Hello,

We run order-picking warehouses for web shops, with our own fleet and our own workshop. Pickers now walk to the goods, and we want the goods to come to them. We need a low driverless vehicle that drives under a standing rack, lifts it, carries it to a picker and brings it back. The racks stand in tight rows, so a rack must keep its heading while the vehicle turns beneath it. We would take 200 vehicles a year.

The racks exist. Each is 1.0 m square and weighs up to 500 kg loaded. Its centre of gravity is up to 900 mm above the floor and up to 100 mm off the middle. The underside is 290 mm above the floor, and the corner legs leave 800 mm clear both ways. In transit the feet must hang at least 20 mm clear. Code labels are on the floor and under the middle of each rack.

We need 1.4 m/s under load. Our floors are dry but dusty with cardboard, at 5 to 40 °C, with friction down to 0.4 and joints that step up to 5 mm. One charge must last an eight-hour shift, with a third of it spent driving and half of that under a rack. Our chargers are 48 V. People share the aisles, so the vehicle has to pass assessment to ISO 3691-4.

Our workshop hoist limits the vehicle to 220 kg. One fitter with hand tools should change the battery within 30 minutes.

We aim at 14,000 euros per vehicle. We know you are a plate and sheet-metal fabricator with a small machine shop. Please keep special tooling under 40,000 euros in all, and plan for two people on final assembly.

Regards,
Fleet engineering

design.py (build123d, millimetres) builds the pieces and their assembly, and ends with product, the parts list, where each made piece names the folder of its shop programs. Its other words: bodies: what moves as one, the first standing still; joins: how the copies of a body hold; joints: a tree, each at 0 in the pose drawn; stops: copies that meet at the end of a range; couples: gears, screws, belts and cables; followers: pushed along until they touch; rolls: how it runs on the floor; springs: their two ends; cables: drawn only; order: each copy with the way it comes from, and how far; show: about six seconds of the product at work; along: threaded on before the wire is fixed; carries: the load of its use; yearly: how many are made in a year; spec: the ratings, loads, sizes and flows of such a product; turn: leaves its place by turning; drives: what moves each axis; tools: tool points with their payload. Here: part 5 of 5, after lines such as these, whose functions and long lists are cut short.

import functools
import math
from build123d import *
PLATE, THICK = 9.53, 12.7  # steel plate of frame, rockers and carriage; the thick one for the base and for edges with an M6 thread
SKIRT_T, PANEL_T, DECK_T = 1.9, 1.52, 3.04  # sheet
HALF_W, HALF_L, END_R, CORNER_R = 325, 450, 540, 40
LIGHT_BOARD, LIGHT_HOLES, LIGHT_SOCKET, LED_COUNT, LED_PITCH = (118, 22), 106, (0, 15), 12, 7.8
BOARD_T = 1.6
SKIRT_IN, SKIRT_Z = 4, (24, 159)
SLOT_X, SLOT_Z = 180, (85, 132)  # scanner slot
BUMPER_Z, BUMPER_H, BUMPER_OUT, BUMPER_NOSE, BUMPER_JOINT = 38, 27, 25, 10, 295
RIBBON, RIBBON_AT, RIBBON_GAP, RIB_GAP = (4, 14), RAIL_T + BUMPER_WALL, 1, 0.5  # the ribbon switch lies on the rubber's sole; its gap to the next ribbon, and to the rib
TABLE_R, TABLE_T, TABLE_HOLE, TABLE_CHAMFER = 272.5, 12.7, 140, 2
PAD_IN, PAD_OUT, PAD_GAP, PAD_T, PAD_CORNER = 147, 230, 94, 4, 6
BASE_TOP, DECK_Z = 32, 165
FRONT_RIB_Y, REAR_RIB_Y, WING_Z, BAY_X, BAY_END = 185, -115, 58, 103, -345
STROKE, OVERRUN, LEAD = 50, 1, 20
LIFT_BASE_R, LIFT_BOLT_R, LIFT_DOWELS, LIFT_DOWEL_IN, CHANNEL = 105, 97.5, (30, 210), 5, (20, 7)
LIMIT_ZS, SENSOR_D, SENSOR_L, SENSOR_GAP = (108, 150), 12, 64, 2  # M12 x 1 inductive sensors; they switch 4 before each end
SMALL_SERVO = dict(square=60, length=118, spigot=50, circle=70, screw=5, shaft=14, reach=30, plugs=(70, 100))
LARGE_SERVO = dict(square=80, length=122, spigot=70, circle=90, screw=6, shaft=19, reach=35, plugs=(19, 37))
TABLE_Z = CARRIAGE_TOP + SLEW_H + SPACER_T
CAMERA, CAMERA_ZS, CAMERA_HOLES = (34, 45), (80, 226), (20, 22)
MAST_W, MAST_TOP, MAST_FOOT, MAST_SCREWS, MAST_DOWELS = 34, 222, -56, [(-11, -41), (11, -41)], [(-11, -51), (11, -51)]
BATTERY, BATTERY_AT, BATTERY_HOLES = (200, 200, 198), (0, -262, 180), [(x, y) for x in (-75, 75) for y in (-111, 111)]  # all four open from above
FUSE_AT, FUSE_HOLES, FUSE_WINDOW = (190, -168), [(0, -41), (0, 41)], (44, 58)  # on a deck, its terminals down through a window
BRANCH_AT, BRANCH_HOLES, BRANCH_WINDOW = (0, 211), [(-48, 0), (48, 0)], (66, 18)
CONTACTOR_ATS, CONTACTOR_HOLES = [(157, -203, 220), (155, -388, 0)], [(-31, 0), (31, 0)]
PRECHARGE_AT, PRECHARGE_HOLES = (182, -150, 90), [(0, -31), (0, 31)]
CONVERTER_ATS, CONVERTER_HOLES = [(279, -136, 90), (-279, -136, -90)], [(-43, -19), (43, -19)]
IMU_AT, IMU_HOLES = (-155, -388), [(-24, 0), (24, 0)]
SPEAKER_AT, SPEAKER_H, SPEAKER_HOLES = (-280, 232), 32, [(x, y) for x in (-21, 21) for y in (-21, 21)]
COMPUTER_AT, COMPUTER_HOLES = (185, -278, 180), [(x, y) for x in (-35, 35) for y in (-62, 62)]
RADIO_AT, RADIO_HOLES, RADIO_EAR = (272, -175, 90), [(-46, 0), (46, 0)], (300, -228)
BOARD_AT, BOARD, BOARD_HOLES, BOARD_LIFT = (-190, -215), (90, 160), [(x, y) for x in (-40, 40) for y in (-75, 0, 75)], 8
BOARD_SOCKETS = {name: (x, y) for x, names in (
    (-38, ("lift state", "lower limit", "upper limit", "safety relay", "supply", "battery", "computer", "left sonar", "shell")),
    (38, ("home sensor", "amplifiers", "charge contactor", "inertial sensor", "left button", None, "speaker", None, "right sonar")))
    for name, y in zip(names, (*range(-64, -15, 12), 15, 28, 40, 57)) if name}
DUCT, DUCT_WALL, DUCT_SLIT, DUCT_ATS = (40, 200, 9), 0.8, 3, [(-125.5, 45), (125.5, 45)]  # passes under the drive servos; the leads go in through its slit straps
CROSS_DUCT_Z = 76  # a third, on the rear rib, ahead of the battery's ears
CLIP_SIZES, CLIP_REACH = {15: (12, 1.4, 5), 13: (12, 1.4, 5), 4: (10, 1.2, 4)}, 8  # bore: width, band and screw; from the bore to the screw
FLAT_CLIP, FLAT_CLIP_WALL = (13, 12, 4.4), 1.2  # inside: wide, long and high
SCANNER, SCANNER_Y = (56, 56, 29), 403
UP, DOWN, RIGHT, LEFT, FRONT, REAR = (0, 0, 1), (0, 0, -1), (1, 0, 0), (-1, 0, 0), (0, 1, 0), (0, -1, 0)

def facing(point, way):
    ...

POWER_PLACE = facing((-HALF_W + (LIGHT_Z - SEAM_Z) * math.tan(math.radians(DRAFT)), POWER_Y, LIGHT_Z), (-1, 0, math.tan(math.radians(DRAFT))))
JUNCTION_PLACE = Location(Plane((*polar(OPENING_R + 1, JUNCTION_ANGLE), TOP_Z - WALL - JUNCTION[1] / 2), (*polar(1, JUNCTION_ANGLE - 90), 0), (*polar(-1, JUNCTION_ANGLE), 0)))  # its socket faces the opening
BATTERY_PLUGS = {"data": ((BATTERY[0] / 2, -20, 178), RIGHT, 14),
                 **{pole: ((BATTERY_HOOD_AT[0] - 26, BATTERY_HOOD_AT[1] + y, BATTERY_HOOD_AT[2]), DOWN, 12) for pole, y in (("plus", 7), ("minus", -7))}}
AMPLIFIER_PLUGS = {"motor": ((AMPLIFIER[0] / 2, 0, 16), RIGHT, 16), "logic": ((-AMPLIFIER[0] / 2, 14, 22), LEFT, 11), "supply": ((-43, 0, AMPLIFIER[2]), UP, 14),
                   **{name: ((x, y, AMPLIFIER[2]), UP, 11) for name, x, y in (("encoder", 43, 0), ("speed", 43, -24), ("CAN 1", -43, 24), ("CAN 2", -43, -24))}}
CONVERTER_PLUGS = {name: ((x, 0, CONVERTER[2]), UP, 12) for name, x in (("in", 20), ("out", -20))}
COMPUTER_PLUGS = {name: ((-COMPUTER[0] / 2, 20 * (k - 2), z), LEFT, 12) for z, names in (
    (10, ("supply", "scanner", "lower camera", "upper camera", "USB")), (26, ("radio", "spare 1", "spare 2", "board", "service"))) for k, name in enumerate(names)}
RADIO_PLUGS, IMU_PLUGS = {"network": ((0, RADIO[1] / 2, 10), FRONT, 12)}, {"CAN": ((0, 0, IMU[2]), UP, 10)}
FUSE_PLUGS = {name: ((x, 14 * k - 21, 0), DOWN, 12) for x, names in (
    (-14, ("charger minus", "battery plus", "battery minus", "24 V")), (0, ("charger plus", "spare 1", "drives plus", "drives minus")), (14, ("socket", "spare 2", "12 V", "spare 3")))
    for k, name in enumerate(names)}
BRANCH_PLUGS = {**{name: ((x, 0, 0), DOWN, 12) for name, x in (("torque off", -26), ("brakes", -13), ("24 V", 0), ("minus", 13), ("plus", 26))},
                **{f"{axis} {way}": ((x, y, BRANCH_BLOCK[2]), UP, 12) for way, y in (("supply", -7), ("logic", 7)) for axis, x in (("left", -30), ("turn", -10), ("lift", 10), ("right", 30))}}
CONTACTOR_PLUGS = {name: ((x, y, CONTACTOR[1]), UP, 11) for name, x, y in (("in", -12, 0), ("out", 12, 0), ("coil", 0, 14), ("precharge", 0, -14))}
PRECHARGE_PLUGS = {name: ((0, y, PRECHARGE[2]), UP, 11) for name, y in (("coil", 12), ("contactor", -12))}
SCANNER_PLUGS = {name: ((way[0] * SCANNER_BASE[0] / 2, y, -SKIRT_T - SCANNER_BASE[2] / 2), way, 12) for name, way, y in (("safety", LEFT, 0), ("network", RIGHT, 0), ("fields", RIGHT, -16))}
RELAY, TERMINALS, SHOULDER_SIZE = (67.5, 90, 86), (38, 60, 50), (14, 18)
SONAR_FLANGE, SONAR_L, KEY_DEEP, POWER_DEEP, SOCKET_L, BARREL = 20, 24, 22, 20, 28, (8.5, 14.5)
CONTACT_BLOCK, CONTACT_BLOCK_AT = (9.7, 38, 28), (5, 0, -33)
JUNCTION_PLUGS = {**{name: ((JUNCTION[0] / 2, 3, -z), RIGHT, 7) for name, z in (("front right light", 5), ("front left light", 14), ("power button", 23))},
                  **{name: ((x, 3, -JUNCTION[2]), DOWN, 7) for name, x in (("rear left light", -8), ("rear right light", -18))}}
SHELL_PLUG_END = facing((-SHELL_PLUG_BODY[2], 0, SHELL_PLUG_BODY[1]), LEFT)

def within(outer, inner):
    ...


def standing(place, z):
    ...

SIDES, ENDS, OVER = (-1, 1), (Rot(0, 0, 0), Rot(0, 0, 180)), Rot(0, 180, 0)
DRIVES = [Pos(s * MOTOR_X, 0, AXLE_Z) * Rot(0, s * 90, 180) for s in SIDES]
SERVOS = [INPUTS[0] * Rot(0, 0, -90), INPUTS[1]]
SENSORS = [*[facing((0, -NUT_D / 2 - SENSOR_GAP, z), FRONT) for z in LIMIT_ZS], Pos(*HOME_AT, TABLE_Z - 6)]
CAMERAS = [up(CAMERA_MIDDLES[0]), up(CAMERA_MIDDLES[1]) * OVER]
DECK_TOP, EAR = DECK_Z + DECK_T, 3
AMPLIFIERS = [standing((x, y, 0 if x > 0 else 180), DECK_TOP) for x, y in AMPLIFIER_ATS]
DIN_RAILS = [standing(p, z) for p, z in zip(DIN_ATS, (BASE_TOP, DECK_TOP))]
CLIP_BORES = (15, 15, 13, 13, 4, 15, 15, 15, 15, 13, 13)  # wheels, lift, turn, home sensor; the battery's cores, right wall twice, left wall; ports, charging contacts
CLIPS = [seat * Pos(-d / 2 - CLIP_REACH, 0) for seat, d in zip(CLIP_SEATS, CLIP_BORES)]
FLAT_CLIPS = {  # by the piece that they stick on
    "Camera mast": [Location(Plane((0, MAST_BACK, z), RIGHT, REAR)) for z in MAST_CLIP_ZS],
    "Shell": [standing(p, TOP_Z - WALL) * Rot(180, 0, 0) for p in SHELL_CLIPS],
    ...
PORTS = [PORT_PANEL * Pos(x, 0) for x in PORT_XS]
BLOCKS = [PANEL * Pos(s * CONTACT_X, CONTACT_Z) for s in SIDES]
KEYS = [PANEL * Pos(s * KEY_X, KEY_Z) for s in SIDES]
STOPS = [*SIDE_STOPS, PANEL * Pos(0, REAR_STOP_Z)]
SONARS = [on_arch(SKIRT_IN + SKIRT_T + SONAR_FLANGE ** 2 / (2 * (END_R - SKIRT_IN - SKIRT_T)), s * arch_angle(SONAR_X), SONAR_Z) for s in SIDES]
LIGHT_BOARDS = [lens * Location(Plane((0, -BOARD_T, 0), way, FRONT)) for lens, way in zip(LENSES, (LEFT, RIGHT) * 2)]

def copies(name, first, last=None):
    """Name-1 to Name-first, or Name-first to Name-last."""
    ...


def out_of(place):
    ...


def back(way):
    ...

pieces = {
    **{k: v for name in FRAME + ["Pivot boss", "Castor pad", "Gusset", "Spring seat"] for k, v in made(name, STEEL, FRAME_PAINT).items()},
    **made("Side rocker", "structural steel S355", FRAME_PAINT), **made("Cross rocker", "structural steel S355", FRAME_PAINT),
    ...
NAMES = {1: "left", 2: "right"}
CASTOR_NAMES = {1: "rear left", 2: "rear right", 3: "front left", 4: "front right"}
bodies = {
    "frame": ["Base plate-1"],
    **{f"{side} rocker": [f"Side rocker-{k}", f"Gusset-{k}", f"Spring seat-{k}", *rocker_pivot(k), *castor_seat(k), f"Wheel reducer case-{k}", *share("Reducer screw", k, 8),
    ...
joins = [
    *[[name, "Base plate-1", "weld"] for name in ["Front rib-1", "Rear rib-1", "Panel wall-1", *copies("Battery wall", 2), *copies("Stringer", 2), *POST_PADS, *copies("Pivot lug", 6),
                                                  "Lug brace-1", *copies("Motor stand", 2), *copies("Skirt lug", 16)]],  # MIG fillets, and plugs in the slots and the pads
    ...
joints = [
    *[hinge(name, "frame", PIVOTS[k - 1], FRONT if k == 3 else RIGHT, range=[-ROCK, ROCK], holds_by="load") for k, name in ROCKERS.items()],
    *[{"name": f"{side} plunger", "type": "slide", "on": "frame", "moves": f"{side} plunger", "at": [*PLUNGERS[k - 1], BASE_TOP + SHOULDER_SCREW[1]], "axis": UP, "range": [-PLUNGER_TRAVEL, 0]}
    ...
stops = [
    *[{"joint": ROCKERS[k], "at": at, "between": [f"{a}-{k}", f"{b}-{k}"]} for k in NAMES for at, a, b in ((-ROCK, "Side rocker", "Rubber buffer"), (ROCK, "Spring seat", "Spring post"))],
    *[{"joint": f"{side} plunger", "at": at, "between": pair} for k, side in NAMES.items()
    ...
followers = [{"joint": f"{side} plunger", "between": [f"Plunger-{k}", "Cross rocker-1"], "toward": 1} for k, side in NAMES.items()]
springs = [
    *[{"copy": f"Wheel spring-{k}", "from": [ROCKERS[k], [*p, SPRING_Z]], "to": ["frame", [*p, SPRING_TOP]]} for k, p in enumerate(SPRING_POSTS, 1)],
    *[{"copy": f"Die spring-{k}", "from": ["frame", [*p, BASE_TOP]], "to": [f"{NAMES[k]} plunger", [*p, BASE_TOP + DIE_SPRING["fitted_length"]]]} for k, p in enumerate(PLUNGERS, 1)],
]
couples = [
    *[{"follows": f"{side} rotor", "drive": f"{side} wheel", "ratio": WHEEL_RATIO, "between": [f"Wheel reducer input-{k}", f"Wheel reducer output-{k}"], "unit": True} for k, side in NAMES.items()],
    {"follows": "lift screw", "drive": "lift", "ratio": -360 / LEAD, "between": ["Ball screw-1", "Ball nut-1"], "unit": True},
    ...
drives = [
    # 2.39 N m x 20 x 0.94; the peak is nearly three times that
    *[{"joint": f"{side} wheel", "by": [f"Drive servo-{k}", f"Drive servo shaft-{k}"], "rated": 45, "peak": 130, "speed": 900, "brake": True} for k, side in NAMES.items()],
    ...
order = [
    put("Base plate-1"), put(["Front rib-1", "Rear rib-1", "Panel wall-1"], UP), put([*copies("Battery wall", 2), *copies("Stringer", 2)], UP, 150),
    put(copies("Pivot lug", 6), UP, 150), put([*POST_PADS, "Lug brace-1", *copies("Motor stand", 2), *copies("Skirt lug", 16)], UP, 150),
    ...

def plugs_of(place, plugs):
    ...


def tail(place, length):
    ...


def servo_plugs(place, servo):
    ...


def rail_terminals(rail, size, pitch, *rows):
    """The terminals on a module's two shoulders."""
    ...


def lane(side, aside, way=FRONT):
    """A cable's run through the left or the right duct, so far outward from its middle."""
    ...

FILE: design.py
def across(above, way):
    """A cable's run through the duct on the rear rib, so far above its middle."""
    return [facing((end * way[0] * DUCT[1] / 2, REAR_RIB_Y - PLATE - DUCT[2] / 2, CROSS_DUCT_Z + above), way) for end in SIDES]


def held(seat, clips, aside, way):
    """A lead's places in some of the adhesive clips on that piece."""
    return [facing((FLAT_CLIPS[seat][k] * Pos(aside, 0, FLAT_CLIP_WALL + FLAT_CLIP[2] / 2)).position, way) for k in clips]


def from_camera(side):
    """A camera lead's run down the mast's back, through its foot and under the lift base."""
    return [*held("Camera mast", (1, 0), 2.2 * side, DOWN), *[facing((2.2 * side, y, BASE_TOP + 2.2), REAR) for y in (MAST_FOOT, -LIFT_BASE_R)]]


def grommeted(end, y):
    """An edge's lead in the front or the rear skirt's grommet."""
    return ENDS[end] * facing((HALF_W - SKIRT_IN - SKIRT_T, BUMPER_JOINT + y, BUMPER_Z), LEFT)


def round_castor(aside):
    """A lead's places in the two clips that take it round the front right castor, so far outward."""
    return [*held("Base plate", [2], aside, REAR), *held("Base plate", [3], -aside, LEFT)]


def clipped(k, aside, way=FRONT, out=0):
    """A cable's place in a clip, so far from the bore's middle toward the screw, and away from the seat."""
    bore = CLIP_BORES[k]
    return facing((CLIPS[k] * Pos(aside, 0, bore / 2 + CLIP_SIZES[bore][1] + out)).position, way)


def lead(d, colour, start, *way, body="frame"):
    """A cable from a plug on that body to one on the frame. Where the body moves, it hangs free up to its clip."""
    between = [["frame", list(p.position), list(out_of(p))] if isinstance(p, Location) else ["frame", list(p)] for p in way[:-1]]
    return {"d": d, "finish": f"{colour} rubber", "through": [[body, list(start.position), list(out_of(start))], *between, ["frame", list(way[-1].position), list(back(out_of(way[-1])))]]}


battery, fuses, branches = (plugs_of(standing(p, z), plugs) for p, z, plugs in ((BATTERY_AT, BASE_TOP, BATTERY_PLUGS), (FUSE_AT, DECK_TOP, FUSE_PLUGS), (BRANCH_AT, DECK_TOP, BRANCH_PLUGS)))
drive_contactor, charge_contactor = (plugs_of(standing(p, BASE_TOP), CONTACTOR_PLUGS) for p in CONTACTOR_ATS)
precharge, scanner = plugs_of(standing(PRECHARGE_AT, BASE_TOP), PRECHARGE_PLUGS), plugs_of(Pos(0, SCANNER_Y, SLOT_Z[0]), SCANNER_PLUGS)
converter_12, converter_24 = (plugs_of(standing(p, BASE_TOP), CONVERTER_PLUGS) for p in CONVERTER_ATS)
left_amplifier, right_amplifier, turn_amplifier, lift_amplifier = (plugs_of(p, AMPLIFIER_PLUGS) for p in AMPLIFIERS)
left_servo, right_servo, lift_servo, turn_servo = (servo_plugs(p, s) for places, s in ((DRIVES, LARGE_SERVO), (SERVOS, SMALL_SERVO)) for p in places)
computer, radio, inertial = (plugs_of(standing(p, z), plugs) for p, z, plugs in ((COMPUTER_AT, DECK_TOP, COMPUTER_PLUGS), (RADIO_AT, DECK_TOP, RADIO_PLUGS), (IMU_AT, BASE_TOP, IMU_PLUGS)))
board = {name: standing(BOARD_AT, DECK_TOP + BOARD_LIFT) * Pos(x, y, BOARD_T + 3) for name, (x, y) in BOARD_SOCKETS.items()}
relay = rail_terminals(DIN_RAILS[0], RELAY, 6, ("supply", "brake supply", "left edge", "rear edge", "side stop", "board", "lift state", "release", "rear stop"),
                       ("right edge", "front edge", "precharge", "contactor", "front stop", "fields", "right speed", "left speed", "brakes", "torque off", "scanner"))
terminals = rail_terminals(DIN_RAILS[1], TERMINALS, 12, ("board", "relay", "brakes"), ("amplifiers", "supply"))
junction = plugs_of(JUNCTION_PLACE, JUNCTION_PLUGS)
chargers = [p * OVER * Pos(0, *BARREL) for p in BLOCKS]
stop_terminals = [p * Pos(CONTACT_BLOCK_AT) * facing((0, way[1] * CONTACT_BLOCK[1] / 2, 0), way) for p, way in zip(STOPS, (REAR, REAR, FRONT))]
end_edges, side_edges = (within(ENDS, [facing((HALF_W - SKIRT_IN + RIBBON_AT, BUMPER_JOINT + y, BUMPER_Z), LEFT)]) for y in (2, -2))  # a ribbon's lead leaves its back, in the joint
lights = [p * facing((*LIGHT_SOCKET, BOARD_T + 2), FRONT) for p in LIGHT_BOARDS]
ports = [tail(p, SOCKET_L) for p in PORTS]

# Rails. The power button switches the battery's protection board, and with it all of them
#   48 V, 60 A   battery, through the fuse block and the drive contactor to the branch fuse block, in 10 mm2 single cores; from there each amplifier has a fuse and a flat twin cable of its own
#   48 V, 30 A   charging contacts, through the charge contactor to the fuse block; 6 mm2. The control board closes it at the charger only
#   48 V, 15 A   supply socket, straight to the fuse block: a hand charger wakes a flat battery, and feeds both converters meanwhile
#   12 V, 5 A    converter to the computer, whose powered network ports feed the radio and both cameras
#   24 V, 6 A    converter to the terminal blocks' four breakers: 1.6 A for the four brakes, through the safety relay, and 0.6 A for the amplifiers' logic, each to a bar of the
#                branch fuse block; 0.6 A for safety relay, scanner and drive contactor; 0.5 A for the control board, which feeds lights, sensors and the charge contactor
# Drives: each servo has an amplifier of its own, a cable for phases and brake, and one for its encoder
#   wheels       19 A, 57 A peak, 4 mm2, fused 30 A; the amplifiers' rear row
#   lift, turn   11 A, the turn 15 A peak, 1.5 mm2, fused 15 A; their front row
# Stops: the three buttons, the scanner's safety outputs and the four bumper edges, each with its own 8k2, have an input each of the safety relay. It calls the amplifiers'
#   quick stop, a motor ramp of 1.0 m/s2, and watches it on both wheels' encoders. At standstill, or if the ramp fails, it takes away the torque, in a pulsed pair of its own,
#   and the brakes' 24 V, by two force-guided contacts in series. Buttons and edges also drop the drive contactor, and latch until the left white button is pressed:
#   the relay then checks the mirror contact, precharges the amplifiers for half a second and closes the contactor
# Scanner: its warning field slows the robot. The relay picks the protective field by the wheels' speed and the lift's state: ahead of the bumper 1.8 m at 1.4 m/s (the stop
#   takes 1.35), 0.7 m at 0.7 m/s (0.43), 0.25 m at 0.3 m/s (0.13) and 0.06 m at 0.1 m/s (0.03), for docking; as wide as the body while the lift is down, so that it passes
#   between a rack's legs, and else as wide as the rack. Its stop does not latch: the robot goes on 2 s after the field is clear
# Brake release: the right white button is only an input of the relay. With a stop latched, torque off and the wheels at rest, a fresh press lifts both wheels' brakes, so that
#   the robot can be pushed; they close when it is let go, at any new stop, and above 0.3 m/s
# Sensors: the lift's two end sensors, home, sonars and the left button each have an input of the control board, whose copper also takes the end sensors on to the relay;
#   battery, inertial sensor, computer and amplifiers are on its CAN bus. There is no fan
# Shell: its four lights and the power button meet in a junction box under the opening's rim. One plug, reached through the opening, is drawn before the shell is lifted
# Battery bay: leads cross it only in the duct and clips on the rear rib and behind the battery, clear of its ears. Its two cores are clipped to the wall and pass the deck in a bushing
# Castors: the leads of the bumpers, side stops, sonars and speaker are clipped so short that none reaches a castor's sweep
cables = [
    lead(7, "red", battery["plus"], (127, -182, 160), clipped(5, 3.6, DOWN), (131, -180, 104), (150, -171, 97), (168, -163, 108), (177, -165, 129), fuses["battery plus"]),

    lead(7, "black", battery["minus"], (125, -174, 169), clipped(5, -3.6, DOWN), (125, -168, 86), (151, -141, 78), (177, -139, 104), fuses["battery minus"]),
    lead(7, "red", fuses["drives plus"], (171, -191, 111), drive_contactor["in"]),
    lead(7, "red", drive_contactor["out"], (133, -156, 152), (123, -132, 57), *lane(1, 15.5), (126, 174, 51), (76, 174, 94), branches["plus"]),
    lead(7, "black", fuses["drives minus"], (138, -109, 105), *lane(1, 8), (49, 187, 106), branches["minus"]),
    lead(4, "red", precharge["contactor"], (174, -169, 112), drive_contactor["precharge"]),
    lead(6, "grey", branches["left supply"], (-30, 212, 217), (-28, 235, 226), (-31, 254, 229), (-35, 267, 222), left_amplifier["supply"]),
    lead(6, "grey", branches["right supply"], (34, 211, 217), (46, 231, 226), (45, 251, 231), (40, 266, 224), right_amplifier["supply"]),
    lead(5, "grey", branches["turn supply"], (-22, 267, 231), turn_amplifier["supply"]),
    lead(5, "grey", branches["lift supply"], (22, 267, 231), lift_amplifier["supply"]),
    lead(5.5, "red", chargers[1], (52, -389, 93), (62, -384, 105), (78, -392, 119), clipped(10, -3, RIGHT), charge_contactor["in"]),
    lead(5.5, "red", charge_contactor["out"], clipped(7, 3.3, out=2), clipped(6, 3.3, out=2), (133, -226, 144), (174, -200, 135), fuses["charger plus"]),
    lead(5.5, "black", chargers[0], clipped(10, 3, RIGHT), (128, -377, 127), clipped(7, 0, out=-3.8), clipped(6, 0, out=-3.8), (140, -194, 122), fuses["charger minus"]),
    lead(6, "grey", ports[0], (-10, -380, 131), (39, -398, 135), clipped(9, 0, RIGHT, 3.2), clipped(7, -3.3, out=2), clipped(6, -3.3, out=2), (127, -222, 152), (143, -201, 146),
         (181, -189, 132), fuses["socket"]),

    lead(5, "grey", fuses["12 V"], (243, -279, 156), (306, -202, 173), converter_12["in"]),
    lead(5, "grey", fuses["24 V"], *across(16, LEFT), (-233, -170, 154), converter_24["in"]),
    lead(5, "grey", converter_12["out"], (282, -227, 153), computer["supply"]),
    lead(5, "grey", converter_24["out"], (-285, -112, 212), terminals["supply"]),
    lead(4, "grey", terminals["board"], (-241, -219, 230), (-223, -241, 218), board["supply"]),
    lead(4, "grey", terminals["relay"], (-135, -184, 172), relay["supply"]),
    lead(4, "grey", terminals["amplifiers"], (-266, -130, 226), (-135, -89, 79), *lane(0, 17), (-102, 174, 82), branches["24 V"]),
    lead(4, "grey", terminals["brakes"], (-250, -223, 222), (-251, -250, 169), (-194, -247, 135), relay["brake supply"]),
    lead(4, "grey", branches["left logic"], (11, 237, 221), (17, 262, 200), left_amplifier["logic"]),
    lead(4, "grey", branches["right logic"], (19, 250, 235), (-4, 273, 212), right_amplifier["logic"]),
    lead(4, "grey", branches["turn logic"], (-15, 286, 220), (-12, 317, 218), (2, 340, 202), turn_amplifier["logic"]),
    lead(4, "grey", branches["lift logic"], (13, 312, 211), (-5, 349, 215), lift_amplifier["logic"]),

    lead(10, "orange", left_servo["motor"], (-212, 141, 74), clipped(0, 2.5), (-249, 264, 126), (-180, 277, 175), left_amplifier["motor"], body="left rocker"),
    lead(10, "orange", right_servo["motor"], (213, 158, 70), clipped(1, 2.5), (235, 264, 163), right_amplifier["motor"], body="right rocker"),
    lead(8, "orange", lift_servo["motor"], (139, 135, 224), (154, 158, 229), (166, 182, 212), clipped(2, -2.5), (182, 335, 173), lift_amplifier["motor"]),
    lead(8, "orange", turn_servo["motor"], clipped(3, -2.5), turn_amplifier["motor"], body="carriage"),
    lead(5, "green", left_servo["encoder"], (-205, 127, 57), clipped(0, -5), (-179, 224, 221), left_amplifier["encoder"], body="left rocker"),
    lead(5, "green", right_servo["encoder"], (218, 124, 122), clipped(1, -5), (192, 229, 216), right_amplifier["encoder"], body="right rocker"),
    lead(5, "green", lift_servo["encoder"], (172, 167, 225), clipped(2, 4), (169, 281, 219), lift_amplifier["encoder"]),
    lead(5, "green", turn_servo["encoder"], clipped(3, 4), (-169, 342, 231), turn_amplifier["encoder"], body="carriage"),

    lead(4, "purple", board["amplifiers"], (-135, -201, 189), (-124, -97, 70), (-110, -73, 44), *lane(0, -17), (-42, 179, 164), (-38, 198, 223), left_amplifier["CAN 1"]),
    lead(4, "purple", left_amplifier["CAN 2"], (-37, 319, 229), turn_amplifier["CAN 1"]),
    lead(4, "purple", turn_amplifier["CAN 2"], (-1, 390, 229), lift_amplifier["CAN 1"]),
    lead(4, "purple", lift_amplifier["CAN 2"], (37, 319, 229), right_amplifier["CAN 1"]),
    lead(4, "purple", battery["data"], (-174, -223, 207), board["battery"]),
    lead(4, "purple", computer["board"], (185, -159, 115), *across(11, LEFT), (-153, -136, 116), (-141, -194, 183), (-186, -199, 207), board["computer"]),
    lead(4, "purple", inertial["CAN"], clipped(8, -3, out=3), (-126, -275, 155), (-132, -280, 225), board["inertial sensor"]),

    lead(4, "blue", CAMERAS[0] * Pos(0, 6, CAMERA[1] / 2), (-1, 0, 140), (-3, -15, 143), (-3, -26, 132), (-2, -24, 112), *from_camera(-1), (17, -146, 58), (66, -128, 46),
         *held("Rear rib", [0], -2.2, RIGHT), (110, -130, 48), (221, -233, 144), (253, -256, 162), (254, -271, 172), computer["lower camera"]),
    lead(4, "blue", CAMERAS[1] * Pos(-2.2, 0, CAMERA[1] / 2), (2, -23, 130), *from_camera(1), (16, -132, 48), (66, -127, 51), *held("Rear rib", [0], 2.2, RIGHT), (112, -132, 58),
         (153, -232, 110), (205, -239, 154), (257, -253, 160), computer["upper camera"]),
    lead(5, "blue", scanner["network"], (74, 375, 61), (42, 308, 56), (50, 275, 51), (121, 210, 39), (120, 169, 39), *lane(1, 1.5, REAR), (131, -102, 79), (217, -166, 146),
         (266, -222, 156), computer["scanner"]),
    lead(5, "blue", radio["network"], (213, -180, 208), (230, -192, 234), (265, -213, 219), computer["radio"]),
    lead(5, "blue", ports[1], (22, -379, 150), clipped(9, -2.8, RIGHT, -2), (247, -373, 128), computer["service"]),
    lead(4, "black", ports[2], (28, -375, 121), (22, -373, 89), (30, -405, 90), (45, -403, 129), (62, -402, 144), clipped(9, 3, RIGHT, -2), (117, -388, 151), (247, -375, 144),
         computer["USB"]),

    lead(4, "yellow", stop_terminals[0], (263, 254, 111), *held("Amplifier deck", [0], 0, REAR), (166, 165, 152), (146, 177, 92), *lane(1, -8.5, REAR), (117, -92, 37),
         (129, -117, 39), (126, -128, 61), *across(-2.5, LEFT), (-125, -129, 84), (-152, -93, 142), relay["front stop"]),
    lead(4, "yellow", stop_terminals[1], (-268, -260, 115), (-270, -214, 155), *held("Board deck", [0], 4, RIGHT), (-210, -207, 158), relay["side stop"]),
    lead(4, "yellow", stop_terminals[2], (-10, -391, 118), (-39, -391, 124), (-66, -403, 124), *held("Panel wall", [0], 0, LEFT), clipped(8, 0, out=-4.5), relay["rear stop"]),
    lead(2.5, "yellow", end_edges[0], grommeted(0, 2), *round_castor(0), (151, 199, 43), (132, 170, 52), *lane(1, -5, REAR), (120, -80, 40), (116, -97, 43), (121, -119, 42), (115, -128, 58),
         *across(-14.5, LEFT), (-137, -130, 80), (-160, -124, 113), relay["front edge"]),
    lead(2.5, "yellow", side_edges[0], grommeted(0, -2), *round_castor(3.5), (152, 200, 38), (128, 183, 39), (122, 159, 34), *lane(1, -2.4, REAR), (120, -75, 49), (134, -123, 49),
         (122, -140, 51), *across(-17.5, LEFT), (-147, -132, 87), (-165, -139, 129), relay["right edge"]),
    lead(2.5, "yellow", end_edges[1], grommeted(1, 2), *held("Base plate", [5], 2, FRONT), (-295, -218, 47), (-286, -204, 130), *held("Board deck", [0], 0, RIGHT),
         (-168, -223, 116), relay["rear edge"]),
    lead(2.5, "yellow", side_edges[1], grommeted(1, -2), *held("Base plate", [5], -2, FRONT), (-300, -215, 62), (-288, -199, 132), *held("Board deck", [0], -3.5, RIGHT),
         (-167, -195, 148), relay["left edge"]),
    lead(5, "yellow", scanner["safety"], (-74, 375, 58), (-42, 292, 52), (-121, 208, 52), *lane(0, -12, REAR), (-123, -97, 129), relay["scanner"]),
    lead(4, "yellow", relay["fields"], (-144, -144, 116), (-126, -137, 112), (-116, -134, 85), *across(2, RIGHT), (142, -125, 52), (116, -75, 43), *lane(1, -12.7), (124, 208, 55),
         (113, 240, 47), (42, 291, 40), (69, 364, 55), scanner["fields"]),
    lead(4, "green", left_amplifier["speed"], (-159, 196, 185), *lane(0, 1.6, REAR), (-130, -106, 121), relay["left speed"]),
    lead(4, "green", right_amplifier["speed"], (104, 169, 203), *lane(1, -17, REAR), (136, -87, 108), (153, -130, 90), *across(6.5, LEFT), (-110, -132, 85), (-116, -138, 93),
         (-119, -146, 110), (-130, -149, 117), (-143, -148, 113), relay["right speed"]),
    lead(4, "yellow", relay["torque off"], (-148, -89, 108), *lane(0, -7), (-105, 170, 83), branches["torque off"]),
    lead(4, "yellow", relay["brakes"], (-132, -143, 119), (-136, -126, 133), (-133, -104, 127), (-132, -93, 102), (-126, -91, 64), (-122, -80, 39), *lane(0, -2.7), (-67, 183, 116),
         branches["brakes"]),
    lead(3, "yellow", tail(KEYS[1], KEY_DEEP), (101, -378, 55), (80, -394, 36), *held("Base plate", (0, 1), -2, LEFT), clipped(8, 4.5), relay["release"]),
    lead(4, "yellow", relay["contactor"], (-162, -128, 122), (-143, -112, 108), (-127, -134, 80), *across(-7, RIGHT), (125, -151, 75), (139, -169, 110), (157, -199, 115),
         drive_contactor["coil"]),
    lead(3, "yellow", relay["precharge"], (-155, -119, 116), (-135, -130, 82), *across(-11, RIGHT), (124, -154, 59), (148, -160, 84), precharge["coil"]),
    lead(4, "yellow", relay["board"], (-143, -269, 184), board["safety relay"]),
    lead(3, "yellow", relay["lift state"], (-141, -278, 181), board["lift state"]),

    lead(3.5, "black", tail(SENSORS[0], SENSOR_L), (-8, -157, 107), (-24, -156, 105), (-63, -129, 103), *held("Rear rib", [1], -2, LEFT), (-115, -132, 108), (-141, -201, 194),
         board["lower limit"]),
    lead(3.5, "black", tail(SENSORS[1], SENSOR_L), (-4, -155, 146), (-13, -157, 137), (-35, -144, 113), (-66, -128, 108), *held("Rear rib", [1], 2, LEFT), (-111, -134, 108),
         (-120, -165, 133), (-133, -192, 194), (-200, -237, 211), board["upper limit"]),
    lead(3.5, "black", tail(SENSORS[2], SENSOR_L), (-210, -16, 162), (-224, -123, 173), clipped(4, 0, RIGHT), (-115, -162, 181), (-120, -231, 217), board["home sensor"], body="carriage"),
    lead(3.5, "black", tail(SONARS[0], SONAR_L), *held("Front skirt", [0], 0, REAR), (-311, 229, 76), *held("Base plate", [4], -2, RIGHT), (-155, 200, 36), (-140, 186, 36), *lane(0, 13, REAR),
         (-131, -92, 64), (-173, -112, 179), board["left sonar"]),
    lead(3.5, "black", tail(SONARS[1], SONAR_L), (273, 298, 69), *round_castor(-3.5), (157, 205, 45), (125, 185, 44), *held("Base plate", [6], 0, LEFT), (-54, 159, 56), (-104, 167, 85),
         *lane(0, 5.6, REAR), (-144, -76, 108), (-146, -109, 182), (-150, -138, 199), board["right sonar"]),
    lead(3, "black", standing(SPEAKER_AT, BASE_TOP + SPEAKER_H), (-278, 223, 77), (-270, 208, 74), *held("Base plate", [4], 2, RIGHT), (-152, 203, 41), (-137, 186, 42), *lane(0, 9.3, REAR),
         (-139, -75, 57), (-151, -105, 90), (-138, -201, 185), (-174, -220, 224), board["speaker"]),
    lead(3, "black", tail(KEYS[0], KEY_DEEP), (-120, -346, 142), clipped(8, -4.5, out=-2), (-129, -278, 156), (-134, -260, 194), board["left button"]),
    lead(3, "black", charge_contactor["coil"], (122, -370, 105), (94, -380, 51), (79, -390, 36), *held("Base plate", (0, 1), 2, LEFT), (-93, -390, 37), (-99, -385, 54), (-113, -369, 129),
         clipped(8, 2, out=4.5), (-132, -280, 155), (-131, -273, 187), (-142, -261, 195), board["charge contactor"]),

    lead(5, "grey", JUNCTION_PLACE * SHELL_PLUG_END, (-160, -217, 216), (-212, -181, 216), board["shell"]),
    lead(3, "black", tail(POWER_PLACE, POWER_DEEP), *held("Shell", (0, 1), -4.5, REAR), junction["power button"]),
    lead(4, "grey", lights[0], *held("Shell", (2, 3), 0, LEFT), *held("Shell", (0, 1), 4, REAR), junction["front right light"]),
    lead(4, "grey", lights[1], (-283, 196, 210), (-266, 165, 234), *held("Shell", (0, 1), -0.5, REAR), junction["front left light"]),
    lead(4, "grey", lights[2], *held("Shell", [4], -2.2, FRONT), junction["rear left light"]),
    lead(4, "grey", lights[3], *held("Shell", (6, 5), 0, LEFT), *held("Shell", [4], 2.2, FRONT), (-218, -263, 234), (-205, -228, 213), junction["rear right light"]),
]

# Ratings: the load's centre within 100 of the axis and 900 above the floor; 1.4 m/s forward and 0.3 m/s in reverse; steps to 5 mm, which the rockers bear at full speed
# and which it takes at 0.5 m/s under a rack. It gathers speed and corners at 0.5 m/s2, and stops at 1.0. With the load at its worst a castor lifts at 1.5 m/s2 backward,
# 1.4 sideways and 2.1 forward, where the rack would tip too; the wheels hold 1.0 on a floor of friction 0.4, and 1.5 at 0.6
PAYLOAD = 500
product = {
    "name": "Warehouse AGV with lift and turntable, 500 kg",
    "yearly": 200,
    "pieces": pieces, "bodies": bodies, "joins": joins, "joints": joints, "stops": stops, "followers": followers, "springs": springs,
    "couples": couples, "drives": drives, "cables": cables, "order": order,
    "rolls": {"along": FRONT, "wheels": [*[[f"{side} wheel", f"Tyre-{k}"] for k, side in NAMES.items()], *[[f"{name} castor", f"Castor wheel-{k}"] for k, name in CASTOR_NAMES.items()]]},
    "tools": [{"on": "Top plate-1", "at": [0, 0, TABLE_Z + TABLE_T + PAD_T], "payload_kg": PAYLOAD}],
    "carries": [{"on": copies("Grip pad", 4), "newtons": round(PAYLOAD * 9.81)}],
    "show": [{"move": {"roll": 400}, "seconds": 1.5}, {"light": True, "seconds": 0.5}, {"move": {"lift": STROKE}, "seconds": 1.5}, {"move": {"turn": 180}, "seconds": 1.5},
             {"move": {"roll": 0}, "seconds": 1.5}, {"move": {"lift": 0}, "seconds": 1}],
    "spec": {"grams": 180000, "size": [2 * (HALF_W - SKIRT_IN + BUMPER_OUT), 2 * (HALF_L - SKIRT_IN + BUMPER_OUT), round(TABLE_Z + TABLE_T + PAD_T)], "volts": 48, "run_hours": 8},
}
